**Background**

A border patrol service watches long stretches of desert and coast, by day and night. It needs a fixed-wing reconnaissance aircraft without a crew that carries sensors for a full shift. It flies from paved strips, and already owns launch rails and road trailers. The maker is a small metalwork and joinery shop. It has no lay-up room for laminates, and its milling machine cannot take long bars.

**Goals**

- Carry 50 kg of payload and patrol for 8 hours.
- Take a sensor turret of up to 15 kg under the belly, on four M8 threads spaced 160 x 60 mm.
- Supply the payload with 200 W at 28 V.
- Give the remote pilot a clear view ahead, to at least 12° below level.
- Be ready to launch 45 minutes after leaving the trailer, with two people.

**Constraints**

- Yearly volume: 24 aircraft.
- Take-off mass: 240 kg at most.
- Span 7.5 m and length 4.6 m at most, for the shelter.
- On the trailer, no assembly longer than 3.6 m or wider than 2.3 m.
- The rail pushes at 3 g and releases at 30 m/s. Its arm enters a bore 16 mm across and 60 mm deep, open to the rear. A fork, open forward, holds down an axle at the nose.
- Landing on wheels, sinking at 1.5 m/s.
- The brakes hold the aircraft at full throttle.
- Flight load 3.8 g; full control movement at 45 m/s.
- Outdoor use, with rain on the ground and in flight.
- Cost aim: 45,000 euros for each airframe, without engine, electronics and payload.

# The design

## What the rail, the air and the runway ask

The empty budget is 110 kg, but the pieces add up to about 125 kg. With 38 kg of fuel and 50 kg of payload the aircraft takes off at 213 kg, and I size it for that.

- Flight: 213 x 9.81 x 3.8 = 7.9 kN of lift.
- Rail: 213 x 9.81 x 3 = 6.3 kN on the push arm.
- Tail: 550 N on the stabilizer, 450 N on each fin.
- Landing, estimated: 2.7 kN on each main wheel, and 5.5 kN on the nose wheel, which slaps down last.

The wing has about 3.1 m². Leaving the rail at 30 m/s it needs a lift coefficient of 2,090 / (551 x 3.1) = 1.2. That is near the limit of a plain wing, so it gets flaps.

## Layout and skin

| Choice | Taken | What loses, and why |
|---|---|---|
| Propeller | Behind the pod, between two booms | In the nose, an 820 mm disc turns in front of the pilot's camera. With one tail boom behind a pusher, the boom must stand over 440 mm off the shaft |
| Skin | Formed polycarbonate, 1.5 mm on pod and wing, 1.8 kg/m² | Laminate needs a lay-up room. Aluminium of 0.8 mm weighs 2.2 kg/m² and must be pressed into double curves; 24 sets a year don't pay for such tools |
| Wing joint | Square tube, 50.8 x 7.94 | A round tube of the same size reaches 528 MPa at 3.8 g, and can turn |
| Main wheels | 0.7 m behind the balance, between the last two frames | Close behind the balance they would need the tank's place |

The last choice has a price. The weight's moment about the main wheels is 2,090 N x 0.7 m = 1.46 kN m; the stabilizer gives at most 550 N x 1.27 m = 0.70 kN m. The aircraft cannot lift its own nose on a runway. With the rail it doesn't have to.

## Carrying 3.8 g through a wing that comes off

Polycarbonate is too soft to carry bending, so a skeleton does. The joiner runs through the centre section and 350 mm into each panel. At the pod's bolts, ignoring the wing's own weight, it bends with 5.3 kN m. Less the bolt holes its section modulus is 14,500 mm³, which gives 363 MPa. That calls for 7075; 6061 would yield. The tube is cold-drawn to size, because the mill is too short to skim its ends.

Each panel has a plywood web, with a 7075 plate in its place beside the socket, and 7075 caps, 3.42 mm thick. Where the socket ends, a cap pulls 30 kN over 93 mm² beside a screw: about 320 MPa. Fatigue at these holes and the joiner's is still to be worked out.

## The tail on two booms

The booms are 63.5 x 1.5 tubes, 1,244 mm apart, and clear the propeller by 204 mm. Just behind the spigot, half the stabilizer's load and one fin's load combine to 0.70 kN m. Over 4,420 mm³ that is 158 MPa, within the 240 MPa at which 6061-T6 yields. The spigot, weakened by its bolt holes, is estimated at 180 MPa.

## Wheels for landing only

The main legs are flat 7075 springs, 15.88 mm thick. At the clamp's edge, 2.7 kN x 356 mm over 5,210 mm³ gives 184 MPa.

The nose leg slides 60 mm against a coil spring and a damper. Its upper seat plate spans two frames. At 5.5 kN it bends with 387 N m over 1,750 mm³ beside the bore: 222 MPa, so it is 7075 too.

The gear block holds the rail's bore. The arm presses on its end with 6.3 kN / 201 mm² = 31 MPa.

## Torque at each axis

All surfaces and the steering use one servo of 10 N m, which keeps spares simple. Arms and horns are both 42 mm, so the links pass torque one to one. At 45 m/s the air's pressure is 1,240 Pa.

| Axis | Needs, estimated | Working |
|---|---|---|
| Aileron | 6.2 N m | 0.3 x 1,240 x 0.158 m² x 0.105 m |
| Flap | 7.0 N m | 0.4 x 1,240 x 0.104 m² x 0.135 m |
| Rudder | 4.3 N m | 0.3 x 1,240 x 0.083 m² x 0.138 m |
| Elevator | 3.3 N m | 0.3 x 1,240 x 0.101 m² x 0.087 m |
| Steering | 5.9 N m | 0.8 x 816 N x 9 mm of trail |

Each surface turns on a 5 mm pin in three bushed lugs. The lugs and servo plates are short ribs bonded to both skins, which take their moments.

The 20 kW engine drives the propeller directly: 20,000 W / 681 rad/s = 29 N m. The tips run at 279 m/s, which is loud; a gearbox would add mass and cost. Lips on the hub's plates take each blade's pull, estimated at 14 kN, on 2 x 70 x 6.35 mm² of end grain: 16 MPa.

## Fuel, heat and wiring

The 52-litre tank lies under the spar, so the balance hardly moves as it empties. A thin aluminium shield keeps vapour from the payload up to the upper longerons; the looms' slot above it is open, and must be sealed. A steel-faced firewall closes off the engine. A fan draws air past the cylinders.

A 25 A generator and a battery feed twelve fused branches. Looms end in blind-mate plugs that close as panels and booms slide home. The fuel hose passes the firewall on the side away from the looms.

## Pieces and processes

| Pieces | Material | Process, and what it asks |
|---|---|---|
| Skins, cowls, hatch | Polycarbonate | Vacuum formed; split so that each half leaves its mould, with a strip behind bonded seams |
| Frames, floors, most ribs, webs | Plywood | Laser cut; tenons or slots locate many of them |
| Wing and tail seam strips, stiffeners | Spruce | Planed and sawn; constant section |
| Longerons, booms, tail spars | 6061-T6, upper longerons 7075-T6 | Sawn tube, drilled in jigs where bolted |
| Lugs, servo plates, horns | 6061-T6 | Laser cut plate |
| Joiner, caps, main legs | 7075-T6 | Sawn tube; laser-cut plate |
| Fork, axle brackets | S355 | Laser cut, bent with 22 mm inside radius |
| Blades | Beech | Routed, grain along the blade |
| Servo hatches, fairings; tips | Resin; ASA | Printed |
| Tank | HDPE | Rotationally moulded |

Bought: engine, servos, brakes, damper, tyres, bearings, battery, radios and fasteners.

## Building it and getting back in

All plywood and spruce is varnished before it is built in, cut edges and holes too; only the faces that take glue stay bare. The nose gear is built between its seat plates first. Frames, floors, tank and equipment follow on the longerons, and the pod's sides are bonded round them. Then come main gear, engine, centre section, tail and wings.

The battery lifts out through the nose hatch. Aileron, rudder and elevator servos come out through hatches, flap servos through the wing root. Hinge pins are drawn by a thread in their ends. The tank is built in, but has a hand hole under the wing.

## Check

| Target | Verdict |
|---|---|
| Payload 50 kg, 8 hours | Space and tie-downs are there. Endurance to be tested: the fuel allows 38 / 8 = 4.75 kg/h |
| Turret | Thread pattern met: four M8, 160 x 60 mm; 15 kg to be load tested |
| 200 W at 28 V | Met: 8 A, 224 W. With 5.2 A for the other steady loads and 10.5 A for seven servos, that takes 23.7 of the generator's 25 A |
| View ahead | Not shown: the last degree rests on an estimate. Slow flight, nose up, takes some 9° at 30 m/s without flaps (1.2 / 0.1 per degree, less 3° for camber), so the camera must see 12 + 9 = 21° below the pod's axis; 12° would do only with the pod level. The opening's front edge lies 72 mm ahead of the lens and 30 mm under its axis, which gives 22°, and the camera's picture reaches 25° down. The nose-up angle must be measured in flight; above 10° the opening must reach further forward. How clear it is through so slanted a pane is to be tested |
| 45 minutes, two people | To be tested; one lock screw a wing panel, eight screws a boom, and three wheels to weigh |
| 240 kg | Met: 213 kg. The empty budget is missed by 15 kg: the pieces must lose that, or the budget be set anew |
| Span, length | Met: 6.59 m of 7.5 and 4.10 m of 4.6, over lamps and pitot tube |
| Trailer | Met: pod 3.15 m long of 3.6, 2.04 m of 2.3 across the joiner |
| Rail | Bore met: 16 x 60 mm, open to the rear. The fork is to hold the nose wheel's axle; its width must be asked for before the fit is known. Launch and release at 30 m/s to be tested |
| Landing at 1.5 m/s | To be tested by dropping |
| Brakes at full throttle | To be tested: 2 x 40 N m / 0.11 m = 727 N, against an estimated 600 N. But the main tyres then carry only 2,090 - 816 - 600 x 0.98 / 1.79 = 946 N and need a grip of 0.63, which a wet strip may not give: the nose wheel needs a brake too, or the buyer must say whether chocks will do |
| 3.8 g | To be tested; the bonds need a proof load |
| Full control at 45 m/s | To be tested; 7.0 of 10 N m at most |
| Rain | To be tested; sealed hatch, plugged holes, belly drains, varnished wood |
| 24 a year, 45,000 euros | Not costed. Formed skins, laser-cut parts, stock tube and one servo type serve it |

Weak spots that stay open: launch is by rail only. The service flies from paved strips, so it must say whether it needs to take off from them; if so, the main wheels must move forward. A lighter payload must be made up with ballast, or the balance moves aft. All three wheels must therefore be weighed before the aircraft goes on the rail, and it may be launched only within limits of balance. The model below doesn't give these yet, and they must be worked out before release: the rear one from the aircraft's stability, the front one from what the elevator can hold at 30 m/s. Bare exhaust tails would pass some 30 mm from polycarbonate cowls, which soften near 150 °C, so the silencers' shields run on round the tails as 32 mm sleeves, with 5.5 mm of air inside. Temperatures there must be measured on the first engine runs, and the aircraft may not be released before that.

design.py (build123d, millimetres) builds the pieces and their assembly, and ends with product, the parts list, where each made piece names the folder of its shop programs. Its other words: bodies: what moves as one, the first standing still; joins: how the copies of a body hold; joints: a tree, each at 0 in the pose drawn; stops: copies that meet at the end of a range; loops: pins that close a linkage; rolls: how it runs on the floor; springs: their two ends; cables: drawn only; order: each copy with the way it comes from, and how far; show: about six seconds of the product at work; along: threaded on before the wire is fixed; bends: pressed aside as the other moves; yearly: how many are made in a year; spec: the ratings, loads, sizes and flows of such a product; drives: what moves each axis; tools: tool points with their payload; balances: it walks, flies, swims or balances. Part 1 of 6:

FILE: design.py
"""A twin-boom pusher reconnaissance UAV.

Airframe axes: X forward from the tip of the nose, Y to the left wing, Z up from the belly.
"""

import math
from bisect import bisect
from functools import cache
from typing import Callable, NamedTuple

from build123d import *



# Design loads at 214 kg: 3.8 g in flight, 3 g along the launch rail, 550 N on the stabilizer, 450 N on each fin,
# and from a landing at 1.5 m/s 2.7 kN on each main wheel and 5.5 kN on the nose wheel

BOND = 0.1  # glue line between skins and what they cover
BUTT = 0.18  # glue line where two skins meet edge to edge
SLIP = 0.2  # play of a tenon or tube in its hole
SEAM = 0.6  # gap round covers that come off
PLY, THICK_PLY, PLATE, THICK_PLATE, RIB_PLATE, ROOT_PLATE, GEAR_PLATE = 6, 12, 4.76, 6.35, 6.35, 7.94, 9.53
BUSH_GRIP = 0.05  # interference of plain bushes
STRIP_T, LAP = 1.2, 13  # a strip behind each bonded seam laps so far onto both skins
BEARING_GRIP = 0.012  # a wheel bearing's outer ring turns, so it sits tight in its M7 seat

# ---- Pod: x, half width, bottom, top, height of the widest line, fullness above and below it, height of the top fairing
POD_ROWS = [
    (0, 0, 232, 232, 232, 2.0, 2.0, 0),
    (-30, 54, 172, 286, 229, 2.0, 2.0, 0),
    (-120, 104, 104, 356, 224, 2.0, 2.2, 0),
    (-300, 152, 44, 452, 220, 2.1, 2.8, 0),
    (-500, 175, 14, 554, 225, 2.2, 3.6, 0),
    (-620, 179, 7, 610, 230, 2.2, 4.0, 0),
    (-740, 180, 4, 627, 235, 2.3, 4.2, 0),
    (-860, 180, 3, 614, 240, 2.4, 4.3, 0),
    (-1050, 180, 2, 572, 245, 2.8, 4.4, 0),
    (-1280, 180, 1, 533, 250, 3.3, 4.5, 0),
    (-1440, 181, 0, 519, 255, 3.6, 4.5, 0),
    (-1560, 214, 0, 556, 260, 4.0, 4.5, 0),
    (-1680, 220, 0, 572, 265, 4.4, 4.5, 0),
    (-1900, 220, 0, 553, 270, 4.5, 4.5, 0),
    (-2130, 219, 0, 527, 280, 4.5, 4.5, 0),
    (-2330, 217, 6, 520, 290, 4.3, 4.3, 0),
    (-2510, 213, 22, 514, 295, 4.0, 4.0, 0),
    (-2580, 211, 32, 509, 298, 3.8, 3.8, 52),
    (-2655, 208, 45, 502, 300, 3.6, 3.6, 93),
    (-2740, 204, 61, 490, 303, 3.4, 3.4, 52),
    (-2830, 198, 82, 474, 305, 3.2, 3.1, 10),
    (-2950, 186, 120, 446, 308, 3.0, 2.8, 0),
    (-3120, 150, 205, 392, 310, 2.8, 2.6, 0),
]
POD_WALL = 1.5
KEEL = 3  # degrees that belly and cowl fall away from the centre seam, as draft
FAIRING_HALF = 70
NOSE_END, SADDLE_END, FIREWALL_X, COWL_SEAM_X, COWL_END = -1440, -2112, -2510, -2690, -3065
HATCH_Z, COWL_SEAM_Z, WING_Z = 398, 246, 487
WINDOW_X, WINDOW_LENGTH, WINDOW_WIDTH, WINDOW_HOLE = -112, 110, 86, 62
WINDOW_HOLE_AT = 8  # ahead of the pane's middle, so that the pilot's camera sees 22 degrees down
PITOT_D, PITOT_X, PITOT_Z = 8, -0.27, 232
PORTS = [(-138, 222, 5), (-498, 172, 8), (-534, 57, 10), (-1325, 46, 10)]  # static ports and drains: x, z, diameter
SADDLE_VENT, FIN_VENTS, FIN_VENT_D = (-1478, -108, 28), (95, 141), 4  # x, y, diameter; heights on the fin's spar
EYE_X, EYE_Z = -932, 347
EYE_BLOCK_T, EYE_BLOCK_SCREWS, EYE_COLLAR, EYE_THREAD = 15.88, [(153, 282), (151, 324)], 16, 16
REAR_EYE_BLOCK, REAR_EYE_SCREW_ZS = (28, 426), (466, 438)  # its width and its foot
SWITCHES = {"ignition": (-1300, 300, 6), "stop": (-470, 310, 12)}  # in the left side: x, z, thread of the bush
FUEL_PORTS = {"filler": (-2060, 330, 20), "vent": (-2040, 70, 8)}  # in the left side: x, z, diameter
# Air sweeps the tank's and the pump's bays; what leaks or rains into the pod runs through the frames' limber holes to the drains.
BAY_VENTS, BAY_VENT_D = [(-1680, 260, 1), (-2200, 200, -1)], 30  # in the left side: x, z, and the way that the hood opens
DRAINS, LIMBER = [(-400, 24, 6), (-1456, 24, 10), (-2276, 40, 10)], (45, 8)  # x, y, diameter; half width and height
BOLT_WAY, ACCESS_D, PLUG_GRIP = 15, 25, 0.4  # plugged holes over the wing's bolts and beside the nose leg's pins
KEEL_STRIPS, KEEL_STRIP_HALF = {"front": (-548, -60), "middle": (-1433, -592), "rear": (-2471, -1447)}, 15
LAND_ZS, HATCH_SEAL, SEAL_SQUEEZE = (HATCH_Z - LAP, HATCH_Z + LAP + 1), (4, 3), 0.4  # the seal's width and thickness
NOSE_BLISTER, COWL_BLISTER = (-975, 150, 56, 36, 12, 0, 0), (-2602, 190, 128, 56, 24, 0.45, 24)  # x, z, length, height, depth, taper, rise of the tail in degrees
DRAIN_COCK_X, DRAIN_COCK, DRAIN_COCK_NECK = -1632, (24, 22), 14  # under the keel: diameter and height
AERIAL_X, AERIAL_LENGTH, AERIAL_WIDTH, AERIAL_DEPTH = -2228, 164, 44, 88
PLUG_XS, PLUG_SLOT = (-2821, -2927), (256, 356, 48, 30)  # bottom, top, and the widths there
INLET_XS, INLET_Y, INLET_D = (-2545, -2600, -2655), 48, 46  # cooling air, under the cowl
NUT_PLATE, NUT_PLATE_HOLE, NUT_PLATE_STEP, NUT_PLATE_RADII = (26, 11, 1.5), 6.5, 0.22, {"Flat": None, "Curved": 200, "Corner": 80}

# ---- Frames, longerons and floors
# x, thickness, top edge, and the half width and top of the opening
FRAMES = {
    0: (-261, PLY, 350, 0, 0),
    1: (-380, THICK_PLY, 372, 0, 0),
    2: (-690, THICK_PLY, 372, 0, 0),
    3: (EYE_X - (THICK_PLY + EYE_BLOCK_T) / 2, THICK_PLY, 372, 135, 500),
    4: (NOSE_END, THICK_PLY, 600, 135, 400),
    5: (-1990, PLY, 462, 170, 400),
    6: (-2290, THICK_PLY, 484, 165, 400),
    7: (-2478, THICK_PLY, 600, 0, 0),
}
FRAME_POST, FRAME_SLOTS = 80, {1: 90, 2: 110}  # widths of the post under the nose gear's plate, and of the slots beside it
LONGERON, LONGERON_WALL, UPPER, UPPER_WALL = 25.4, 1.6, 31.75, 2.4
LOWER_Y, LOWER_Z, UPPER_Y, UPPER_TOP = 30, 56, 130, 447.6
LOWER_ENDS, UPPER_ENDS = (-2490, -684), (-2490, -1130)
FLOOR_Z, UPPER_Z = LOWER_Z + LONGERON / 2, UPPER_TOP - UPPER / 2
GEAR_TENON, GEAR_TENON_Y, GEAR_BEAM_TOP, SHIELD_T = 40, 100, 112, 0.3
SILL_Y, SILL_Z = 108, FRAMES[2][2]
# A web on each side of the payload bay ties the upper longeron to sill, floor and frames 3 and 4: it carries the nose, 1.6 kN m at 3.8 g.
WEB_Y, WEB_FOOT, WEB_TOP, WEB_HOLE, WEB_HOLE_ZS = UPPER_Y + UPPER / 2 + BOND + PLY / 2, 57, 442, 134, (158, 312)
WEB_TENON, WEB_TENON_XS, WEB_TENON_ZS = 44, (-1380, -1193, -1006), {3: (130, 235), 4: (130, 235, 340)}
# rear end, front end, half width, stations of the screws
FLOORS = {"payload": (-1432, -698, 120, (-1390, -740)), "tank": (-1985, -1448, 194, (-1970, -1462)), "rear": (-2282, -1995, 150, (-2262, -2015))}
DECK_ENDS, DECK_HALF, DECK_SCREW_Y, DECK_SCREW_XS = (-900, -536), 136, 124, (-880, -560)
SHELF_Z, SHELF_LENGTH, BATTERY_SHELF_Z, TENON, MORTISE = 332, 56, 104, 24, 9
# The payload's middle lies here, and the battery in the nose: that balances the aircraft at 32 to 33 % of the mean chord, with the tank full or dry.
# It can't fly empty: a lighter payload is made up with ballast on the same tie-downs.
PAYLOAD_X, TIE_DOWN_XS, TIE_DOWN_Y = -930, (-730, -860, -1000, -1160), 90
# A sensor turret of up to 15 kg is bolted under the belly to four posts on the lower longerons, and plugged in beside them.
TURRET_PITCH, TURRET_SOCKET_X, TURRET_SOCKET_TURN, TURRET_CABLE = 160, -1090, -67, (-1090, 126)
LOOM_Y, LOOM_Z, LOOM_TOP, LOOM_HOLE, FUEL_HOLE = 85, 150, 431, 20.1, 14
TANK_X, TANK, TANK_R, TANK_WALL, TANK_PORT = -1722, (505, 340, 330), 40, 3, 40
SUMP_X, SUMP_D, SUMP_ELBOW, HAND_HOLE = -1524, 12, (22, 24), 76  # the outlet lies at the front, which is lowest on the ground; drop and reach of its elbow
TANK_BEAD_X, TANK_BEAD_R, TANK_BEAD_DEPTH = 60, 24, 6
CHOCK, CHOCK_Y = (20, 50), 68
STRAP_XS, STRAP_WIDTH, STRAP_T, STRAP_FOOT = (-1620, -1860), 30, 0.76, 20
STRAP_PAD, STRAP_GAP = 6, 4  # the foam under each strap is squeezed by a third

# ---- Wing; sections are sized inside the skin, and x is measured from the spar at a quarter of the chord
SPAR_X, ROOT_CHORD, TIP_CHORD = -1664, 592, 316
WING_DEPTH, WING_CAMBER, WING_WALL = 0.16, 0.028, 1.5
KINK_Y, PANEL, DIHEDRAL, WING_BLEND = 670, 2590, 3, 4
WING_HINGE = 0.75  # share of the chord
FLAP_ENDS = (104, 874)  # along the hinge line
AILERON_ENDS, AILERON_HORN = (878, 2378), 1500
TIP_LENGTH, LAMP_AT, LAMP_D = 13, (-7, 13), 46
WING_DRAIN_SPAN, WING_DRAIN_SHARES, WING_DRAIN_D = 1990, (0.18, 0.61), 8
RIB_SPANS = (12, 180, 350, 700, 1050, 1390, 1730, 2060, 2386)
SPLICE = RIB_SPANS[5]  # each panel's skins are two lengths, butted over this rib
SPAR_ENDS, CAP_T, CAP_SHARE, CAP_TIP = (18 + BOND, 2570), 3.42, 0.06, 8  # a cap's width is a share of the chord; from rib 7 it tapers to its tip
# In the root bay the spar's web is an aluminium plate. The caps are screwed to its edges; the socket is bolted to it at its outer end, and yoked to it at its mouth.
ROOT_PLATE_END, ROOT_PLATE_HOLES, ROOT_TENON, YOKE_Y, YOKE_ENDS = 440, (78, 146, 214, 282), 30, 690, (-72, 20)
CAP_START, CAP_SCREW_SPANS, CAP_X = 32, range(56, 430, 46), (ROOT_PLATE - PLY) / 2 - BOND
SOCKET_BOLT_Y, SOCKET_BOLT_Z, SOCKET_TAIL = 1030, 13, 14  # beyond the joiner's end
SOCKET_HOLE, SOCKET_HOLE_YS = 40, (740, 800, 895, 955)  # the socket bears only at its two ends, and is lightened between them
STIFFENERS = {"inner": ((0.125, 0.38, 0.48, 0.58), (6, 18)), "outer": ((0.42, 0.555), (6, 9))}
STRINGER, STRINGER_RIBS, NOSE_DOWEL_D = (6, 12), (4, 8), 12  # width and depth; the ribs that they lie between
JOINER, JOINER_WALL, JOINER_X, JOINER_Z, ENGAGE = 50.8, 7.94, -31.7, 26, 350
JOINER_HOLE, JOINER_HOLE_PITCH, JOINER_FLANGE_HOLE, JOINER_FLANGE_HOLE_YS = 32, 40, 26, (880, 920, 960)
JOINER_HOLE_ROWS = ((0, 2), (175, 4), (385, 5), (622, 1), (720, 7))  # first station and count
SOCKET, SOCKET_BORE, SOCKET_LEAD, SOCKET_START, LOCK_Y = 57.15, JOINER + 0.15, 1.2, KINK_Y + 4, KINK_Y + 90
CENTRE_SPAR_X, CENTRE_SPAR_Z, DOWEL_D = -215, 13.3, 12
ROOT_RIB_Y, ROOT_RIB_ENDS, CENTRE_RIB_Y, CABLE_SHARE, CONNECTOR_D = 100, (-244, 10), 350, 0.47, 20
SPACER_D, SPACER_LENGTH, NUT_BLOCK = 19, 40, (36, 19.05)  # length and thickness

# ---- Booms and tail; heights are measured from the booms' axis
BOOM_Y, BOOM_D, BOOM_WALL, BOOM_END = 622, 63.5, 1.5, -4036
BOOM_BOLT_XS, BOOM_BOLT_TURNS, TAIL_LAMP_D, BOOM_CAP_LENGTH = (-2124, -2149), (45, 135, 225, 315), 40, 16
SPIGOT_D, SPIGOT_WALL, SPIGOT_ENDS, LINER_D = 57.15, 3, (-2312, -1830), 60.325
SPIGOT_BOLT_XS, SPIGOT_SLEEVE = (-1846, -1910, -1975), (12, 8.4, 49.8)  # diameter, bore and length
NUT_RING, FIN_SOCKET = (50.8, 4.8, 43), (LINER_D, 6.35, 46)  # diameter, wall and length
FIN_FOOT, FIN_TOP, FIN_HALF, FIN_BLEND, TAIL_WALL, CUFF_X = 30, 690, 21, 6, 1.2, -3440
FIN_NOSE, FIN_TAIL = (-3457, -3630), (-4011, -3980)  # at the foot and at the top
RUDDER_X, RUDDER_ENDS = -3857, (46, 648)
STAB_Z, STAB_NOSE, STAB_CHORD, STAB_HALF, STAB_END, STAB_WALL = 236, -3563, 356, 20, 599.4, 1.1
ELEVATOR_X, ELEVATOR_END, TAIL_SPAR_X = -3832, 578, -3640
STAB_SCREWS = [(TAIL_SPAR_X, 30), (TAIL_SPAR_X, -30), (-3816, 19)]  # x, height above the stabilizer
TAIL_SPAR_D, TAIL_SPAR_WALL, STAB_SPAR_WALL, FIN_SPAR_ENDS, STAB_TENON = 25.4, 1.5, 2.1, (-27.3, 460), 12
SLEEVE_D, SLEEVE_COLLAR, SLEEVE_BORE, REAR_SLEEVE, TAIL_CONNECTOR_D = 7.9, 12, 5.3, (5, 40), 12  # the rear sleeve's collar and length
FIN_RIB_HEIGHTS, STAB_RIB_YS, RUDDER_HORN, TAIL_CABLE_X, TAIL_CABLE_HOLE, TAIL_RIB_HOLE = (39, 248, 440, 655), (170, 370, 555), 142, -3690, 14, 22

# ---- Hinges, servos and links; x runs forward from the hinge line
PIN_D, BUSH_D, BUSH_FLANGE, LUG_R, SPAR_AHEAD, END_GAP, TRIM_R, NOSE_FLAT = 5, 7, 1, 7, 28, 2, 3.2, 0.6
LUG_STEP = PLY / 2 + 0.3 + BUSH_FLANGE + PLATE / 2  # from a rib to its lug
PIN_POINT, PIN_WAY, GUIDE_D, GUIDE_WALL, COLLAR_D, COLLAR_WIDTH = 0.7, 8, 8, 1.2, 10, 6
LUG_HEAD, ELEVATOR_LUG_HEAD = 36, 45
LINK, ARM, PEG_AT, ARM_T, ARM_FACE, HORN_ROOT = 115, 42, 12, 4, 20, (-20, -2)
SERVO_X, SERVO_WIDTH, SERVO_Z, SERVO_TAB = (-16, 46), 26, (-44, 12), 3
SERVO_HOLES = [(x, y) for x in (-21, 51) for y in (-7, 7)]
PEG_D, PEG_LENGTH = 6, 6
WING_HATCH_X, TAIL_HATCH_X, HATCH_Y, HATCH_SCREW_XS = (-41, 81), (-30, 60), (-58, 86), (-18, 46)  # about the servo's shaft and its seat
BALL_WIDTH, ROD_LENGTH = 8, 80  # M5 rod ends to ISO 12240-4


# ---- Landing gear
class Wheel(NamedTuple):
    tyre: float
    width: float
    rim: float
    bead: float  # half the width between the flanges
    flange: float
    web: float  # thickness of a half hub at its bolts
    boss: float  # and at the axle
    stand_off: float  # from the wheel's middle to the face that carries its axle
    bearing: tuple  # bore, outside, width, outside of the inner ring
    bolt_circle: float
    bolts: int
    thread: int
    washer: tuple  # ISO 7093: bore, outside, thickness
    pilot_bore: float


MAIN_WHEEL = Wheel(220, 66, 101.6, 25, 114, 12, 29, 42, (20, 42, 12, 27), 72, 4, 12, (13, 37, 3), 34.9)  # four-inch rim, bearings 6004
NOSE_WHEEL = Wheel(142, 44, 63.5, 15, 74, 21, 21, 26, (15, 35, 11, 21.4), 48, 3, 10, (10.5, 30, 2.5), 26.95)  # bearings 6202
DISH, DRUM_D, DRUM_T, BRAKE_SCREW_X, BRAKE_CABLE_Z, BRAKE_WAY = (26, 46), 90, 3, 29, 30, (-2457, 66)  # radii of a main hub's dish; the brake in it
AXLE_HEAD, TOMMY_D = 8, 4  # a bar through the head holds an axle while its nut is tightened
MAIN_X, MAIN_Z, HALF_TRACK, SPLAY = -2380, -553, 453, 35
BLOCK_LENGTH, BLOCK_HALF, BLOCK_FLANK, BLOCK_WALL, GEAR_BOLT_X = 124, 42, 96, 20, 44
LAUNCH_BORE = (16, 60, 15)  # diameter, depth, and place under the gear block's top
LEG_T, LEG_ENDS, LEG_WIDTH, LEG_PLATE_T = 15.88, (12, 590), 86, 3.04
LEG_SCREWS = [(x, y) for x in (-24, 24) for y in (42, 80)]
GEAR_BEND_R = 22  # inside the bends of brackets and fork: their thick S355 plate is bent cold
BRACKET_START, BRACKET_WIDTH = 462, 84
BRACKET_SCREWS = [(x, y) for x in (-24, 24) for y in (482, 556)]
NOSE_X, NOSE_Z, TRAIL, FORK_Z, FORK_WIDTH = -570, -355, 18, -274, 50
NOSE_LEG_D, NOSE_LEG_BORE, NOSE_LEG_TOP, STROKE = 31.7, 25.35, 363, 60
STRUT_PIN_ZS, STRUT_PIN_D, STRUT_PIN_LENGTH, DAMPER_D = (81, 347), 8, 50, 22  # both pins are shoulder screws to ISO 7379
BUMP_STOP, BUMP_STOP_SEAT, OVERRUN = (20, 45), 11, 4  # diameter and length, under the rod's eye; the slots run on past the stroke
LOWER_SEAT_Z, UPPER_SEAT_Z, UPPER_SEAT_T, UPPER_TENON = 58, 325, 12.7, 60
LEG_BUSH, JOURNAL_BUSH, GUIDE_FLANGE = (31.8, 38.1), (50, 55), 2  # bore and outside
HEAD_D, HEAD_T, HEAD_NECK, HEAD_BUSH, SEAT_HEIGHT, SEAT_FLANGE, SHIM_T = 100, 8, 62, 38.1, 20, 3, 2
# 27 N/mm: 870 N extended, which is about what the parked aircraft puts on it, and 2500 N closed
SPRING_D, SPRING_WIRE, SPRING_COILS, SPRING_FREE = 56, 8, 13.5, 247

# ---- Engine and propeller
PROP_X, PROP_Z, PROP_R, PROP_PHASE, FILTER_X, FILTER_Y = -3095, 314, 410, 44, -2938, 85
PROP_HUB, PROP_PILOT, PROP_CIRCLE, BLADE_BOLT, CRUSH_REACH, SHOULDER = 40, 25, 58, (64, 20), 74, 54
# radius, width seen along the shaft, heights of leading and trailing edge, depth at those edges, crown of the front face
BLADE_ROWS = [
    (76, 70, 0, 0, PROP_HUB, 0),
    (100, 65, 8, -8, 22, 4),
    (130, 67, 15, -15, 8, 8),
    (170, 71, 16, -16, 3.5, 8),
    (240, 69, 11.5, -11.5, 2.6, 6.5),
    (310, 60, 8, -8, 2.2, 4.6),
    (370, 47, 5.2, -5.2, 2, 3),
    (PROP_R, 30, 3, -3, 2, 1.6),
]
ENGINE_X, ENGINE_BOLT, THROTTLE_Z, BARREL_D = -2740, 48, 402, 34
THROTTLE_SCREWS = [(22, 22), (22, -22)]
MOUNT_HALF, MOUNT_TUBE_AT, MOUNT_TUBE_D, MOUNT_TUBE_WALL = 101, 76, 19.05, 1.5
# A pair of cushions gives 1000 N/mm: the air filters sink 1.2 mm at rest and 5 mm at 3.8 g.
ISOLATOR_AT, ISOLATOR, ISOLATOR_NECK, SNUBBER_T = 80, (40, 13), 22, 2.5
SHROUD, SHROUD_ENDS, FAN_D, FAN_ENDS, FAN_BLADES, FAN_PITCH = (300, 111), (-262, -30), 182, (-290, -265), 9, 32

# ---- Equipment: what carries it, x (on an upright wall: z), y, length, width, height
# Regulator and engine controller stand behind the firewall, apart from the fuel and in the air that the fan draws through the lower cowl.
UNITS = {
    "Autopilot": ("deck", -612, 66, 110, 76, 36),
    "Command radio": ("deck", -665, -88, 90, 56, 24),
    "Video transmitter": ("deck", -810, -88, 90, 56, 28),
    "Engine controller": ("firewall", 195, 150, 110, 70, 34),
    "Generator regulator": ("firewall", 130, 0, 70, 110, 30),
    "Fuel pump": ("rear", -2130, -95, 130, 50, 52),
    "Fuel valve": ("frame 5", 316, -193, 44, 30, 40),
}
REGULATOR_FINS = (13, 8, 2, 24)  # count, pitch, thickness and height: 0.06 m2 in 4 m/s of air shed its 50 W at a rise of 20 K
BOARD_AT, BOARD, BOARD_INSET, BOARD_POST = (-790, 45), (204, 110, 1.6), 5, 6
# Each branch has a row of its own across the board, with its fuse and, but for the lamps, its plug or plugs
BRANCHES = ("payload", "engine", "brakes", "elevator", "right boom", "right wing", "left boom", "left wing", "lamps", "steering", "autopilot", "radios")
ROW_PITCH, PLUG_Y, INLET_PLUG_Y = 16, -16, 44
ROWS = {name: ROW_PITCH * (k - (len(BRANCHES) - 1) / 2) for k, name in enumerate(BRANCHES)}
PLUGS = {name: (x, PLUG_Y) for name, x in ROWS.items() if name not in ("lamps", "radios")}
PLUGS |= {name: (ROWS["radios"], PLUG_Y + ROW_PITCH * k) for k, name in enumerate(("video transmitter", "command radio", "camera"), -1)}
PLUGS |= {"ignition switch": (ROWS["engine"], 3), "battery": (14, INLET_PLUG_Y), "generator": (-14, INLET_PLUG_Y)}
RECEIVER_AT, COMMAND_AERIAL_AT, CAMERA_X, BATTERY_X, BATTERY_SIZE = (-572, -76), (-738, -36), -214, -319, (104, 120, 268)

# The aircraft stands nose down, with its main wheels 0.7 m behind its balance, so it is launched from a rail and lands on its wheels.
# The shuttle's folding arm pushes in the gear block's bore with 6.3 kN, and a fork that is open forward holds the nose axle down with 0.2 kN
WHEELBASE, NOSE_RISE = NOSE_X - TRAIL - MAIN_X, NOSE_Z - MAIN_Z
PITCH = math.degrees(math.atan2(NOSE_RISE, WHEELBASE) + math.asin((MAIN_WHEEL.tyre - NOSE_WHEEL.tyre) / 2 / math.hypot(WHEELBASE, NOSE_RISE)))
STANCE = Pos(0, 0, MAIN_WHEEL.tyre / 2) * Rot(0, PITCH, 0) * Pos(-MAIN_X, 0, -MAIN_Z)


# ================================================================================================ small helpers
def sin(degrees):
    return math.sin(math.radians(degrees))


def cos(degrees):
    return math.cos(math.radians(degrees))


def tan(degrees):
    return math.tan(math.radians(degrees))


def slab(x=(-5000, 5000), y=(-5000, 5000), z=(-5000, 5000)):
    """All that lies within these limits."""
    return Solid.make_box(*(abs(b - a) for a, b in (x, y, z)), Plane((min(x), min(y), min(z))))


def rod(d, start, end):
    start, end = Vector(start), Vector(end)
    return Solid.make_cylinder(d / 2, (end - start).length, Plane(start, z_dir=end - start))


def frame_at(origin, x_dir, z_dir):
    return Location(Plane(origin, x_dir, z_dir))


def facing(origin, z_dir):
    return Location(Plane(origin, z_dir=z_dir))


def spot(place, x=0, y=0, z=0):
    return (place * Pos(x, y, z)).position


class Drilled(NamedTuple):
    at: Vector
    along: Vector
    d: float
    depth: float
    tap: bool = False
    beyond: float = 0  # the tap drill runs on so far under a blind thread
    sink: float = 0  # diameter of its countersink


PITCHES = {3: 0.5, 4: 0.7, 5: 0.8, 6: 1.0, 8: 1.25, 10: 1.5, 12: 1.75}


def drill(holes):
    """Drills the piece that is being built."""
    if holes:
        add([rod(h.d, h.at - h.along * 2, h.at + h.along * h.depth) for h in holes], mode=Mode.SUBTRACT)
    for h in holes:
        if h.beyond:
            add(rod(round(h.d - PITCHES[h.d] + 0.01, 1), h.at, h.at + h.along * (h.depth + h.beyond)), mode=Mode.SUBTRACT)
        if h.sink:
            add(Solid.make_cone(h.sink / 2 + 1, 1, h.sink / 2, Plane(h.at - h.along, z_dir=h.along)), mode=Mode.SUBTRACT)


def circles(d, points, mode=Mode.SUBTRACT):
    """Round holes in the sketch that is being drawn."""
    add([Face(Wire.make_circle(d / 2, Plane((x, y, 0)))) for x, y in points], mode=mode)


def oblong(x, y):
    """The rectangle within these limits."""
    return Face(Wire.make_polygon([(x[0], y[0]), (x[1], y[0]), (x[1], y[1]), (x[0], y[1])][:: 1 if (x[1] - x[0]) * (y[1] - y[0]) > 0 else -1]))


def upward(wire):
    face = Face(wire)
    return face if face.normal_at().Z > 0 else -face


def outline(points):
    return upward(Wire.make_polygon(points))


def rounded_off(face, radius):
    return face.fillet_2d(radius, face.vertices())


def flat(sketch, thickness):
    """A piece cut from sheet; its middle plane is z = 0."""
    with BuildPart() as piece:
        extrude(sketch, amount=thickness / 2, both=True)
    return piece.part


def turned(points):
    """A piece of revolution about z, from its half section (radius, z)."""
    with BuildPart() as piece:
        with BuildSketch(Plane.XZ):
            add(outline(points))
        revolve(axis=Axis.Z)
    return piece.part


def tube(d, wall, length, holes=(), square=False):
    """A length of stock along z from 0; no wall means solid."""
    with BuildPart() as piece:
        with BuildSketch():
            for size, mode in ((d, Mode.ADD), (d - 2 * wall, Mode.SUBTRACT))[: 2 if wall else 1]:
                Rectangle(size, size, mode=mode) if square else Circle(size / 2, mode=mode)
        extrude(amount=length)
        drill(holes)
    return piece.part


def strip(section, length):
    """A length of planed wood along z from 0."""
    with BuildPart() as piece:
        with BuildSketch():
            add(outline(section))
        extrude(amount=length)
    return piece.part


def k_factor(radius, t):
    return 0.38 if radius <= t else 0.43 if radius <= 3 * t else 0.5


def allowance(angle, radius, t):
    return math.radians(abs(angle)) * (radius + k_factor(radius, t) * t)


def folded(blank, t, width, bends):
    """Sheet bent along lines across y. bends: y where each begins, angle, inner radius; width: the x limits at the bends."""
    with BuildPart() as piece:
        place, start = Location(), -5000
        for y, angle, radius in bends:
            add(place * Solid.extrude((blank & oblong((-5000, 5000), (start, y))).face(), (0, 0, t)))
            axis = Axis((0, y, t + radius), (1, 0, 0)) if angle > 0 else Axis((0, y, -radius), (-1, 0, 0))
            cut = Face(Wire.make_polygon([(width[0], y, 0), (width[1], y, 0), (width[1], y, t), (width[0], y, t)]))
            add(place * Solid.revolve(cut, abs(angle), axis))
            start = y + allowance(angle, radius, t)
            place = place * Pos(axis.position) * Rot(angle, 0, 0) * Pos(-axis.position) * Pos(0, y - start, 0)
        add(place * Solid.extrude((blank & oblong((-5000, 5000), (start, 5000))).face(), (0, 0, t)))
    return piece.part


def mirrored(left):
    with BuildPart() as piece:
        add(mirror(left, Plane.XZ, mode=Mode.PRIVATE))
    return piece.part


def opposite(place, plane="XZ"):
    """The place on the other side for a piece that is symmetric about that plane of its own."""
    p = Plane(place)
    flip = lambda v: Vector(v.X, -v.Y, v.Z)
    return frame_at(flip(p.origin), flip(p.x_dir) * (-1 if plane == "YZ" else 1), flip(p.z_dir) * (-1 if plane == "XY" else 1))


def pair(*places, plane="XZ"):
    """These places on the left, then on the right."""
    return [*places, *(opposite(p, plane) for p in places)]


UP, DOWN, FORWARD, AFT, LEFT, RIGHT = (Vector(v) for v in ((0, 0, 1), (0, 0, -1), (1, 0, 0), (-1, 0, 0), (0, 1, 0), (0, -1, 0)))
UPRIGHT = Rot(90, 0, 0)  # a flat piece stands in the XZ plane
SPANWISE = Rot(-90, 0, 0)  # z turns to y
ACROSS = frame_at((0, 0, 0), LEFT, FORWARD)  # a flat piece stands in the YZ plane, and z turns to x
OVER = Rot(180, 0, 0)


# ================================================================================================ the pod's surface
def fair(knots, values, t):
    """A smooth curve through the values that never overshoots them."""
    k = min(max(bisect(knots, t) - 1, 0), len(knots) - 2)
    rate = lambda i: (values[i + 1] - values[i]) / (knots[i + 1] - knots[i])

    def slope(i):
        if i in (0, len(knots) - 1):
            return rate(max(i - 1, 0))
        p, q = rate(i - 1), rate(i)
        return 2 * p * q / (p + q) if p * q > 0 else 0

    h = knots[k + 1] - knots[k]
    s = (t - knots[k]) / h
    return (1 + 2 * s) * (1 - s) ** 2 * values[k] + s * (1 - s) ** 2 * h * slope(k) + s * s * (3 - 2 * s) * values[k + 1] + s * s * (s - 1) * h * slope(k + 1)


@cache
def pod_row(x):
    """The pod's sizes at x; they run with the root of the distance from the nose, which rounds its tip."""
    knots = [math.sqrt(-r[0]) for r in POD_ROWS]
    return [fair(knots, column, math.sqrt(-x)) for column in list(zip(*POD_ROWS))[1:]]


def pod_outside(x, turn):
    """A point of the pod; turn runs from -90 at the belly over the left side to 90 at the back."""
    half, bottom, top, mid, n_top, n_bottom, fairing = pod_row(x)
    c, s = cos(turn), sin(turn)
    n, high = (n_top, top - mid) if s > 0 else (n_bottom, mid - bottom)
    r = (abs(c) ** n + abs(s) ** n) ** (-1 / n)
    y = half * r * c
    keel = tan(KEEL) * (math.hypot(y, 8) - 8) * min(max((-x - 20) / 300 if s < 0 else (SADDLE_END - x) / 300, 0), 1)
    return Vector(x, y, mid + (high - keel + fairing * math.exp(-((y / FAIRING_HALF) ** 2)) * (s > 0)) * r * s)


def pod_normal(x, turn):
    step = min(4, -x / 2)
    return (pod_outside(x, turn + 0.2) - pod_outside(x, turn - 0.2)).cross(pod_outside(x + step, turn) - pod_outside(x - step, turn)).normalized()


def pod_point(x, turn, depth=0):
    return pod_outside(x, turn) - pod_normal(x, turn) * depth if depth else pod_outside(x, turn)


def pod_inside(x, turn, depth):
    """The point so deep under the outside that lies in the plane at x."""
    station = x
    for _ in range(3 if depth else 0):
        station += x - pod_point(station, turn, depth).X
    return pod_point(station, turn, depth)


def turn_at(x, z, depth=0):
    low, high = -90, 90
    for _ in range(20):
        turn = (low + high) / 2
        low, high = (turn, high) if pod_inside(x, turn, depth).Z < z else (low, turn)
    return turn


def on_pod(x, turn, toward=FORWARD):
    """A frame on the pod's outside: z points out, x as nearly as it can toward the way given."""
    normal = pod_normal(x, turn)
    return frame_at(pod_outside(x, turn), toward - normal * toward.dot(normal), normal)


def on_back(x, y):
    """The frame on the pod's back that lies over a point of its plan."""
    low, high = 0, 90
    for _ in range(20):
        turn = (low + high) / 2
        low, high = (turn, high) if pod_outside(x, turn).Y > abs(y) else (low, turn)
    return on_pod(x, turn) if y > 0 else opposite(on_pod(x, turn))


TURNS = [-90 + 5 * k for k in range(37)]
NOSE, CENTRE, COWL = (-0.3, NOSE_END - 30), (NOSE_END + 30, FIREWALL_X - 30), (FIREWALL_X + 30, COWL_END - 30)  # the three lofts


def closed_section(points):
    """A closed outline from the points of its left half."""
    points = [Vector(p.X, p.Y * (0 < k < len(points) - 1), p.Z) for k, p in enumerate(points)]
    other = [Vector(p.X, -p.Y, p.Z) for p in reversed(points)]
    return Wire([Edge.make_spline(half, parameters=list(range(len(half)))) for half in (points, other)])


@cache
def pod_body(ends, depth=0):
    """The pod between two stations, so deep under its outside, lofted through evenly spaced sections."""
    front, rear = (math.sqrt(-x) for x in ends)
    fine = [-((front + (rear - front) * k / 400) ** 2) for k in range(401)]
    run = [0]
    for a, b in zip(fine, fine[1:]):
        run.append(run[-1] + math.hypot(b - a, pod_row(b)[0] - pod_row(a)[0]))
    count = round(run[-1] / (36 if ends == NOSE else 26))
    sections = []
    for k in range(count + 1):
        points = [pod_point(fair(run, fine, run[-1] * k / count), turn, depth) for turn in TURNS]
        if k in (0, count):
            points = [Vector(points[len(points) // 2].X, p.Y, p.Z) for p in points]
        sections.append(closed_section(points))
    return Solid.make_loft(sections)


def pod_heights(place, points, depth=0):
    """How far the pod's surface lies along the z of a frame near it, at these points of that frame."""
    ends = NOSE if place.position.X > NOSE_END else CENTRE if place.position.X > FIREWALL_X - 10 else COWL
    skin, normal = pod_body(ends, depth).shell(), Plane(place).z_dir
    return [min(((p - place.position).dot(normal) for p, _ in skin.find_intersection_points(Axis(spot(place, u, v), normal))), key=abs) for u, v in points]


def seated(place, d):
    """The frame shifted along its z until a flat foot of that diameter rests on the pod."""
    return place * Pos(0, 0, max(pod_heights(place, [(0, 0), *((d / 2 * cos(a), d / 2 * sin(a)) for a in range(0, 360, 90))])))


# ================================================================================================ wing and tail sections
def thickness_form(s):
    """Half the thickness of a NACA four-digit section, as a share of its largest."""
    return 10 * (0.2969 * math.sqrt(s) - 0.126 * s - 0.3516 * s**2 + 0.2843 * s**3 - 0.1036 * s**4)


def camber_form(s):
    return 1 - ((s - 0.4) / (0.4 if s < 0.4 else 0.6)) ** 2


class Foil(NamedTuple):
    nose: float
    chord: float
    half: float
    camber: float = 0

    def point(self, s, side, grow=0):
        """The point at the share s of the chord, above (1), below (-1) or midway (0), grown outward."""
        at = lambda u: Vector(self.nose - u * self.chord, self.camber * camber_form(u) + side * self.half * thickness_form(u))
        if s == 0:
            return Vector(self.nose + grow, 0)
        way = (at(s + 1e-6) - at(s - 1e-6)).normalized()
        return at(s) + Vector(way.Y, -way.X) * side * grow

    def height(self, x, side):
        return self.point((self.nose - x) / self.chord, side).Y

    def wire(self, grow=0, rear=None):
        """The outline in the XY plane: cut off square at x = rear, or else with a sharp or, if grown, round trailing edge."""
        end = 1 if rear is None else (self.nose - rear) / self.chord
        upper, lower = ([self.point(end * (1 - cos(4.5 * k)), side, grow) for k in range(21)] for side in (1, -1))
        if rear is not None:
            upper[-1], lower[-1] = Vector(rear, upper[-1].Y), Vector(rear, lower[-1].Y)
        edges = [Edge.make_spline(upper[::-1] + lower[1:], parameters=list(range(41)))]
        if rear is not None:
            edges.append(Edge.make_line(lower[-1], upper[-1]))
        elif grow:
            edges.append(Edge.make_three_point_arc(lower[-1], (self.nose - self.chord - grow, 0), upper[-1]))
        return Wire(edges)

    def rib(self, rear=None, gap=BOND):
        """The face of a rib that lies inside the skin."""
        return upward(self.wire(-gap, self.nose - 0.94 * self.chord if rear is None else rear))


def foil_body(foil_at, y0, y1, grow=0):
    return Solid.make_loft([Pos(0, y, 0) * UPRIGHT * foil_at(y).wire(grow) for y in (y0, y1)], ruled=True)


def wing_foil(span):
    chord = ROOT_CHORD + (TIP_CHORD - ROOT_CHORD) * span / PANEL
    return Foil(chord / 4, chord, chord * WING_DEPTH / 2, chord * WING_CAMBER)


def centre_foil(y=0):
    return wing_foil(0)


def fin_foil(height):
    nose, tail = (a + (b - a) * (height - FIN_FOOT) / (FIN_TOP - FIN_FOOT) for a, b in (FIN_NOSE, FIN_TAIL))
    return Foil(nose, nose - tail, FIN_HALF)


def stab_foil(y=0):
    return Foil(STAB_NOSE, STAB_CHORD, STAB_HALF)


def leading_strip(foil):
    """The section of a strip that backs the seam along a leading edge; its back is square."""
    depth = next(x for x in range(3, 30) if math.hypot(x, foil.half * thickness_form(x / foil.chord)) > LAP)
    half = lambda side: [(foil.nose - x, foil.height(foil.nose - x, side)) for x in (depth, depth * 0.36, depth * 0.04)]
    return [(x - BOND, z - side * BOND) for side in (1, -1) for x, z in half(side)[::side]]


def blended(bodies, x, y, side, radius):
    """What these bodies have within the limits on one side of the chord plane, as one solid with its creases rounded."""
    parts = [(body & slab(x, y, (side * 0.02, side * 500))).solid() for body in bodies]
    whole = parts[0].fuse(*parts[1:]).clean()
    return whole.fillet(radius, [edge for edge in new_edges(*parts, combined=whole) if edge.bounding_box().size.Z > 3 and edge.length > 100])


def half_space(side, **limits):
    """The room of the skin above (1) or below (-1) the chord plane."""
    return slab(z=(side * BUTT / 2, side * 1000), **limits)


def through(faces):
    return [Solid.extrude(Pos(0, 0, -200) * f, (0, 0, 400)) for f in faces]


def slot(place, length, width):
    """A slot along the x of a frame, as seen along z."""
    with BuildSketch() as sketch:
        with Locations(Pos(place.position.X, place.position.Y) * Rot(0, 0, place.orientation.Z)):
            SlotOverall(length, width)
    return sketch.face()


# Frames of the main parts, on the left side. In each, x runs forward, y along the span and z across the section.
CENTRE_WING = Pos(SPAR_X, 0, WING_Z)
WING = Pos(SPAR_X, KINK_Y, WING_Z) * Rot(DIHEDRAL, 0, 0)
FINS = [Pos(0, side * BOOM_Y, WING_Z) * UPRIGHT for side in (1, -1)]  # both fins are alike
STAB = Pos(0, 0, WING_Z + STAB_Z)


# ================================================================================================ pod shells
# loft, limits along x, limits along z
PANELS = {
    "nose side": (NOSE, (NOSE_END + BUTT / 2, 10), (-10, HATCH_Z)),
    "centre side": (CENTRE, (FIREWALL_X, NOSE_END - BUTT / 2), (-10, WING_Z - SEAM)),
    "upper cowl": (COWL, (COWL_END, FIREWALL_X - SEAM), (COWL_SEAM_Z, 700)),
    "lower cowl": (COWL, (COWL_SEAM_X + SEAM, FIREWALL_X - SEAM), (-10, COWL_SEAM_Z - SEAM)),
    "tail cowl": (COWL, (COWL_END, COWL_SEAM_X), (-10, COWL_SEAM_Z - BUTT)),
    "nose hatch": (NOSE, (NOSE_END + SEAM, 10), (HATCH_Z + SEAM, 700)),
    "rear deck": (CENTRE, (FIREWALL_X, SADDLE_END - SEAM), (WING_Z, 700)),
}


class Fastening(NamedTuple):
    """A screw through a cover into a nut plate that is bonded under its neighbour; x points across the seam to the cover."""

    cover: str
    holder: str
    place: Location
    side: int

    def base(self):
        """The kind of nut plate that suits the skin's curve."""
        return "Corner" if (self.cover, self.holder) == ("rear deck", "centre side") else "Curved" if self.cover in ("nose hatch", self.holder) else "Flat"

    def backing(self):
        """The strip behind the seam, if there is one."""
        return {("nose hatch", "nose side"): "hatch land", ("tail cowl", "upper cowl"): "cowl strip"}.get((self.cover, self.holder))


def fastenings():
    rows = [("nose hatch", "nose side", x, HATCH_Z, UP) for x in (-293, -667, -1234)]
    rows += [("rear deck", "centre side", x, WING_Z, UP) for x in (-2170, -2420)]
    rows += [("rear deck", "upper cowl", FIREWALL_X - SEAM, 503, FORWARD)]
    rows += [("upper cowl", "centre side", FIREWALL_X, z, AFT) for z in (474, 415, 384, 303, 264)]
    rows += [("lower cowl", "centre side", FIREWALL_X, z, AFT) for z in (198, 96)]
    rows += [("lower cowl", "upper cowl", x, COWL_SEAM_Z, DOWN) for x in (-2540, -2602, -2664)]
    rows += [("tail cowl", "upper cowl", x, COWL_SEAM_Z, DOWN) for x in (-2714, -2856)]
    rows += [("lower cowl", "tail cowl", COWL_SEAM_X, 150, FORWARD)]
    left = [Fastening(cover, holder, on_pod(x, turn_at(x, z), way), 1) for cover, holder, x, z, way in rows]
    centre = [Fastening(name, name, on_pod(x, turn, LEFT), 1) for name, x, turn in (("upper cowl", -3030, 90), ("tail cowl", -2780, -90), ("tail cowl", -3020, -90))]
    return left + [f._replace(place=opposite(f.place), side=-1) for f in left] + centre


FASTENINGS = fastenings()
REAR_EYE_X = FRAMES[7][0] - (THICK_PLY + EYE_BLOCK_T) / 2 - SHIELD_T
SIDE_EYE, TOP_EYE = on_pod(EYE_X, turn_at(EYE_X, EYE_Z)), on_pod(REAR_EYE_X, 90)
EYES = [frame_at(SIDE_EYE.position, FORWARD, Plane(SIDE_EYE).z_dir - FORWARD * Plane(SIDE_EYE).z_dir.X), frame_at(TOP_EYE.position, FORWARD, UP)]
SWITCH_PLACES = {name: on_pod(x, turn_at(x, z)) for name, (x, z, _) in SWITCHES.items()}
TURRET_SOCKET = on_pod(TURRET_SOCKET_X, TURRET_SOCKET_TURN)
FUEL_SEATS = {name: on_pod(x, turn_at(x, z)) for name, (x, z, _) in FUEL_PORTS.items()}
WINDOW = on_pod(WINDOW_X, 90)
VENT_SEATS = [on_pod(x, turn_at(x, z), FORWARD * way) for x, z, way in BAY_VENTS]
ACCESS_SEATS = [on_pod(NOSE_X, turn_at(NOSE_X, z)) for z in STRUT_PIN_ZS]
GEAR_BOLTS = [(MAIN_X + x, y) for y in (LOWER_Y, -LOWER_Y) for x in (-GEAR_BOLT_X, GEAR_BOLT_X)]
TURRET_BOLTS = [(PAYLOAD_X + end * TURRET_PITCH / 2, y) for y in (LOWER_Y, -LOWER_Y) for end in (-1, 1)]
BLOCK_Z = LOWER_Z - LONGERON / 2 - SPACER_LENGTH
AERIAL_CABLE = (AERIAL_X, 0)


def skin_hole(place, d, depth=6):
    return Drilled(spot(place, z=1), -Plane(place).z_dir, d, depth)


def belly_hole(x, y, d):
    return Drilled(Vector(x, y, pod_row(x)[1] - 2), UP, d, 14)


def keel_holes():
    return [belly_hole(*AERIAL_CABLE, 10), belly_hole(DRAIN_COCK_X, 0, DRAIN_COCK_NECK)]


def drain_holes(name, side):
    rear, front = PANELS[name][1]
    return [belly_hole(x, side * y, d) for x, y, d in DRAINS if rear < x < front]


def panel_holes(name, side):
    """The drilled holes of a pod panel: on the left (1), on the right (-1), or of one that spans both (0)."""
    own = lambda place: opposite(place) if side < 0 else place
    holes = [skin_hole(f.place * Pos(NUT_PLATE_HOLE, 0, 0), 4.5) for f in FASTENINGS if f.cover == name and side in (0, f.side)]
    if name == "nose side":
        holes += [skin_hole(own(on_pod(x, turn_at(x, z))), d) for x, z, d in PORTS]
        holes += [skin_hole(own(EYES[0]), EYE_COLLAR + 1), skin_hole(WINDOW * Pos(WINDOW_HOLE_AT, 0), WINDOW_HOLE, 12), Drilled(Vector(1, 0, PITOT_Z), AFT, PITOT_D + 0.1, 6)]
        holes += [Drilled(Vector(NOSE_X, 0, pod_row(NOSE_X)[1] - 2), UP, 35, 9)]
        holes += [Drilled(Vector(x, y, pod_row(x)[1] - 1), UP, SPACER_D + 1, 9) for x, y in TURRET_BOLTS if y * side > 0]
        holes += [skin_hole(SWITCH_PLACES[switch], d + 0.2) for switch, (*_, d) in SWITCHES.items() if side > 0]
        holes += [skin_hole(TURRET_SOCKET, CONNECTOR_D + 0.5)] * (side > 0)
        holes += [skin_hole(seat, ACCESS_D) for seat in ACCESS_SEATS if side > 0] + drain_holes(name, side)
    if name == "centre side":
        holes += [Drilled(Vector(x, y, pod_row(x)[1] - 1), UP, SPACER_D + 1, 9) for x, y in GEAR_BOLTS if y * side > 0]
        holes += keel_holes() + drain_holes(name, side)
        holes += [skin_hole(seat, BAY_VENT_D) for seat in VENT_SEATS if side > 0]
        holes += [Drilled(Vector(BRAKE_WAY[0], side * BRAKE_WAY[1], pod_row(BRAKE_WAY[0])[1]), UP, 8, 10)]
        holes += [skin_hole(FUEL_SEATS[port], d) for port, (*_, d) in FUEL_PORTS.items() if side > 0]
    if name == "upper cowl":
        holes += [Drilled(Vector(FILTER_X, side * FILTER_Y, 456), DOWN, BARREL_D + 16, 36)]
    if name == "lower cowl":
        holes += [Drilled(Vector(x, side * INLET_Y, pod_row(x)[1] - 5), UP, INLET_D, 22) for x in INLET_XS]
    if name == "rear deck":
        holes += [skin_hole(EYES[1], EYE_COLLAR + 1)]
    return holes


def panel_cuts(name):
    """What is routed out of a pod panel, seen from the side: x along the pod, y up."""
    if name == "centre side":
        foil, gap = centre_foil(), WING_WALL + SEAM
        above = oblong((foil.nose - foil.chord - 2 * gap, foil.nose + gap), (-gap, 80))
        return [Pos(SPAR_X, WING_Z) * (upward(foil.wire(gap)) + above.fillet_2d(TRIM_R, above.vertices())).face()]
    if name == "upper cowl":  # cooling air comes in here, straight onto the cylinder heads
        bottom, top, wide, narrow = PLUG_SLOT
        return [rounded_off(outline([(x - wide / 2, bottom), (x + wide / 2, bottom), (x + narrow / 2, top), (x - narrow / 2, top)]), 14) for x in PLUG_XS]
    return []


@cache
def pod_shell(ends, outside=0, inside=POD_WALL):
    return pod_body(ends, outside).cut(pod_body(ends, inside))


def pod_panel(name, side=0):
    ends, x, z = PANELS[name]
    with BuildPart() as panel:
        add(pod_shell(ends))
        add(slab(x, (side * BUTT / 2, side * 300) if side else (-300, 300), z), mode=Mode.INTERSECT)
        for cut in panel_cuts(name):
            add(Solid.extrude(UPRIGHT * cut, (0, side * 300, 0)), mode=Mode.SUBTRACT)
        drill(panel_holes(name, side))
    return panel.part


def make_left_nose_side():
    return pod_panel("nose side", 1)


def make_right_nose_side():
    return pod_panel("nose side", -1)


def make_left_centre_side():
    return pod_panel("centre side", 1)


def make_right_centre_side():
    return pod_panel("centre side", -1)


def make_left_upper_cowl():
    return pod_panel("upper cowl", 1)


def make_right_upper_cowl():
    return pod_panel("upper cowl", -1)


def make_left_lower_cowl():
    return pod_panel("lower cowl", 1)


def make_right_lower_cowl():
    return pod_panel("lower cowl", -1)


def make_left_tail_cowl():
    return pod_panel("tail cowl", 1)


def make_right_tail_cowl():
    return pod_panel("tail cowl", -1)


def make_nose_hatch():
    return pod_panel("nose hatch")


def make_rear_deck():
    return pod_panel("rear deck")


# ---- Strips that are bonded behind the shells' seams
# loft, limits along x, y and z
BACKINGS = {f"{name} keel strip": (CENTRE if name == "rear" else NOSE, x, (-KEEL_STRIP_HALF, KEEL_STRIP_HALF), (-10, PITOT_Z)) for name, x in KEEL_STRIPS.items()}
BACKINGS["hatch land"] = (NOSE, (NOSE_END + THICK_PLY / 2 + BOND, 0), (BUTT / 2, 300), LAND_ZS)
BACKINGS["cowl strip"] = (COWL, (COWL_END + 2, COWL_SEAM_X - 2), (0, 300), (COWL_SEAM_Z - LAP, COWL_SEAM_Z + LAP))

BACKING_DEPTHS = (POD_WALL + BOND, POD_WALL + BOND + STRIP_T)


def backing_holes(name, side=1):
    screws = [skin_hole(f.place * Pos(NUT_PLATE_HOLE, 0, 0), 4.5) for f in FASTENINGS if f.backing() == name and f.side == side]
    return screws + keel_holes() * (name == "rear keel strip")


@cache
def backing(name):
    ends, *limits = BACKINGS[name]
    with BuildPart() as piece:
        add(pod_shell(ends, *BACKING_DEPTHS))
        add(slab(*limits), mode=Mode.INTERSECT)
        drill(backing_holes(name))
    return piece.part


def make_front_keel_strip():
    return backing("front keel strip")


def make_middle_keel_strip():
    return backing("middle keel strip")


def make_rear_keel_strip():
    return backing("rear keel strip")


def make_left_hatch_land():
    """Laps behind the hatch's edge, and carries its nut plates and its seal."""
    return backing("hatch land")


def make_right_hatch_land():
    return mirrored(backing("hatch land"))


def make_left_cowl_strip():
    return backing("cowl strip")


def make_right_cowl_strip():
    return mirrored(backing("cowl strip"))


def make_nose_window():
    """A dark pane bonded over the camera's opening, with a boss that enters it."""
    with BuildPart() as pane:
        with BuildSketch(Plane.XY.offset(-25)):
            RectangleRounded(WINDOW_LENGTH, WINDOW_WIDTH, 24)
        extrude(amount=35)
        add(WINDOW.inverse() * pod_body(NOSE, -BOND), mode=Mode.SUBTRACT)
        add(rod(WINDOW_HOLE - 1, (WINDOW_HOLE_AT, 0, -8), (WINDOW_HOLE_AT, 0, 8)))
        add(WINDOW.inverse() * pod_body((NOSE[0], -300), -2.4), mode=Mode.INTERSECT)
    return pane.part


def blister(length, height, depth, taper):
    """A low teardrop bulge with a flat back, blunt end forward."""
    with BuildPart() as bulge:
        for share in (0, 0.3, 0.55, 0.75, 0.9, 0.98):
            size = math.sqrt(1 - share**2)
            points = [(length * (0.2 * (1 - size) + size * cos(a) / 2), height / 2 * size * sin(a) * (1 + taper * cos(a)) / (1 + taper**2 / 2)) for a in range(0, 360, 15)]
            with BuildSketch(Plane.XY.offset(depth * share)):
                add(upward(Wire([Edge.make_spline([Vector(p) for p in points], periodic=True, parameters=list(range(len(points) + 1)))])))
        loft()
    return bulge.part


def make_nose_blister():
    return blister(*NOSE_BLISTER[2:6])


def make_cowl_blister():
    return blister(*COWL_BLISTER[2:6])


def make_aerial_fairing():
    """The box under the belly, open at the top, round the video aerial."""
    with BuildPart() as box:
        for wall, mode in ((0, Mode.ADD), (3, Mode.SUBTRACT)):
            for z, length, width in ((wall - AERIAL_DEPTH, AERIAL_LENGTH - 14, AERIAL_WIDTH - 12), (12 + wall, AERIAL_LENGTH, AERIAL_WIDTH)):
                with BuildSketch(Plane((AERIAL_X, 0, z))):
                    RectangleRounded(length - 2 * wall, width - 2 * wall, 12 - wall)
            loft(mode=mode)
        fillet(box.edges().group_by(Axis.Z)[0], 2.5)
        add(pod_body(CENTRE, -BOND), mode=Mode.SUBTRACT)
    return box.part


# ================================================================================================ frames, longerons, floors
ISOLATORS = [(y, z) for y in (-ISOLATOR_AT, ISOLATOR_AT) for z in (-ISOLATOR_AT, ISOLATOR_AT)]


def frame_faces(number):
    """The x of a frame's rear and front face."""
    x, thickness, *_ = FRAMES[number]
    return x - thickness / 2, x + thickness / 2


def frame_blank(number, gap=BOND):
    """The pod's section at a frame, with the holes of the longerons."""
    middle = Vector(FRAMES[number][0], 0, pod_row(FRAMES[number][0])[3])
    rim = [min((pod_inside(x, turn, POD_WALL + gap) for x in frame_faces(number)[::-1]), key=lambda p: (p - middle).length) for turn in TURNS]
    with BuildSketch() as blank:
        add(upward(ACROSS.inverse() * closed_section([Vector(0, p.Y, p.Z) for p in rim])))
        for first, size, y, z in ((2, LONGERON, LOWER_Y, LOWER_Z), (4, UPPER, UPPER_Y, UPPER_Z)):
            if number >= first:
                with Locations((y, z), (-y, z)):
                    Rectangle(size + SLIP, size + SLIP, mode=Mode.SUBTRACT)
        if number == 7:
            circles(LOOM_HOLE, [(LOOM_Y, LOOM_Z)])
            circles(FUEL_HOLE, [(-LOOM_Y, LOOM_Z)])
    return blank.sketch


def pod_frame(number):
    _, thickness, top, open_half, open_top = FRAMES[number]
    open_bottom = GEAR_BEAM_TOP if number == 6 else FLOOR_Z + 6.5
    with BuildSketch() as frame:
        add(frame_blank(number))
        add(oblong((-300, 300), (top, 700)), mode=Mode.SUBTRACT)
        if open_half:
            with Locations((0, (open_bottom + open_top) / 2)):
                RectangleRounded(2 * open_half, open_top - open_bottom, 30, mode=Mode.SUBTRACT)
        if number == 3:  # the payload floor runs through this one
            add(oblong((-FLOORS["payload"][2] - 1, FLOORS["payload"][2] + 1), (FLOOR_Z - 0.5, FLOOR_Z + 40)), mode=Mode.SUBTRACT)
            circles(6.4, [(side * y, z) for y, z in EYE_BLOCK_SCREWS for side in (1, -1)])
        if number in WEB_TENON_ZS:  # mortises for the bay's webs, which bear on their inner edges
            with Locations(*((side * (WEB_Y + (MORTISE - PLY - SLIP) / 2), z) for z in WEB_TENON_ZS[number] for side in (1, -1))):
                Rectangle(MORTISE, WEB_TENON + SLIP, mode=Mode.SUBTRACT)
        if number in (1, 2):  # mortises for the nose gear's seat plates; cable ways and lightening holes
            for z, width, t in ((LOWER_SEAT_Z, TENON, GEAR_PLATE), (UPPER_SEAT_Z, UPPER_TENON, UPPER_SEAT_T)):
                with Locations((0, z + t / 2)):
                    Rectangle(width + SLIP, t + SLIP, mode=Mode.SUBTRACT)
            with Locations(*((side * (FRAME_POST + FRAME_SLOTS[number]) / 2, 205) for side in (1, -1))):
                SlotOverall(190, FRAME_SLOTS[number], rotation=90, mode=Mode.SUBTRACT)
        if number <= 1:  # mortises for the shelves, which bear on their lower edges
            for z in (BATTERY_SHELF_Z, SHELF_Z)[: 2 - number]:
                add(oblong((-TENON - SLIP / 2, TENON + SLIP / 2), (z - SLIP / 2, z - SLIP / 2 + (MORTISE if number else PLY + SLIP))), mode=Mode.SUBTRACT)
        if number == 0:
            circles(56, [(side * LOOM_Y, PITOT_Z) for side in (1, -1)])
        if number in (4, 5):  # the looms pass over the tank
            with Locations((0, LOOM_TOP)):
                SlotOverall(170, 30, mode=Mode.SUBTRACT)
        if number == 6:
            with Locations((0, (open_top + top) / 2)):
                SlotOverall(170, 36, mode=Mode.SUBTRACT)
        if number >= 6:  # mortises for the gear plate
            with Locations(*((side * GEAR_TENON_Y, FLOOR_Z + GEAR_PLATE / 2) for side in (1, -1))):
                Rectangle(GEAR_TENON + SLIP, GEAR_PLATE + SLIP, mode=Mode.SUBTRACT)
        if number == 7:
            circles(8.4, [(y, PROP_Z + z) for y, z in ISOLATORS])
            circles(8.4, [(0, z) for z in REAR_EYE_SCREW_ZS])
            circles(76, [(side * 155, PROP_Z) for side in (1, -1)] + [(0, PROP_Z), (-150, 215)])  # the fire shield closes these
        if number in (5, 7):
            circles(BARRELS[4], wall_nuts("frame 5" if number == 5 else "firewall"))
        if number not in (4, 7):  # the limber hole, through which the keel strip runs too
            add(oblong((-LIMBER[0], LIMBER[0]), (-10, pod_row(FRAMES[number][0])[1] + POD_WALL + LIMBER[1])), mode=Mode.SUBTRACT)
    return flat(frame.sketch, thickness)


def make_nose_frame():
    return pod_frame(0)


def make_frame_1():
    return pod_frame(1)


def make_frame_2():
    return pod_frame(2)


def make_frame_3():
    return pod_frame(3)


def make_frame_4():
    return pod_frame(4)


def make_frame_5():
    return pod_frame(5)


def make_frame_6():
    return pod_frame(6)


def make_firewall():
    return pod_frame(7)


def make_fire_shield():
    """Faces the firewall on the engine's side."""
    with BuildSketch() as shield:
        add(frame_blank(7, gap=1))
        circles(9, [(y, PROP_Z + z) for y, z in ISOLATORS] + [(0, z) for z in REAR_EYE_SCREW_ZS])
        circles(CLEAR, wall_nuts("firewall"))
    return flat(shield.sketch, SHIELD_T)


def make_vapour_shield():
    """Closes frame 4 up to the longerons, and keeps petrol and its vapour from the payload and the avionics."""
    with BuildSketch() as shield:
        add(frame_blank(4, gap=0.4))
        add(oblong((-300, 300), (UPPER_TOP - UPPER - 1, 700)), mode=Mode.SUBTRACT)
    return flat(shield.sketch, SHIELD_T)


def make_gear_plate():
    """Lies on the lower longerons, and leads the main gear's loads out into frame 6 and the firewall."""
    (rear, front), half = (frame_faces(7)[1], frame_faces(6)[0]), GEAR_TENON_Y + GEAR_TENON / 2
    with BuildSketch() as plate:
        add(oblong((rear, front), (-half, half)))
        add([oblong((rear - THICK_PLY, front + THICK_PLY), (side * (half - GEAR_TENON), side * half)) for side in (1, -1)])
        circles(9, GEAR_BOLTS)
        circles(40, [(MAIN_X, 0)])
        with Locations(*(((rear + front) / 2, side * 76) for side in (1, -1))):
            SlotOverall(84, 56, mode=Mode.SUBTRACT)
    return flat(plate.sketch, GEAR_PLATE)


CLEAR, BARRELS = 4.5, {3: 4.6, 4: 5.6, 6: 7.6}  # holes for M4 screws, and for the blind nuts under floors and sills
WING_BOLT_XS = (SPAR_X + JOINER_X, SPAR_X + CENTRE_SPAR_X)
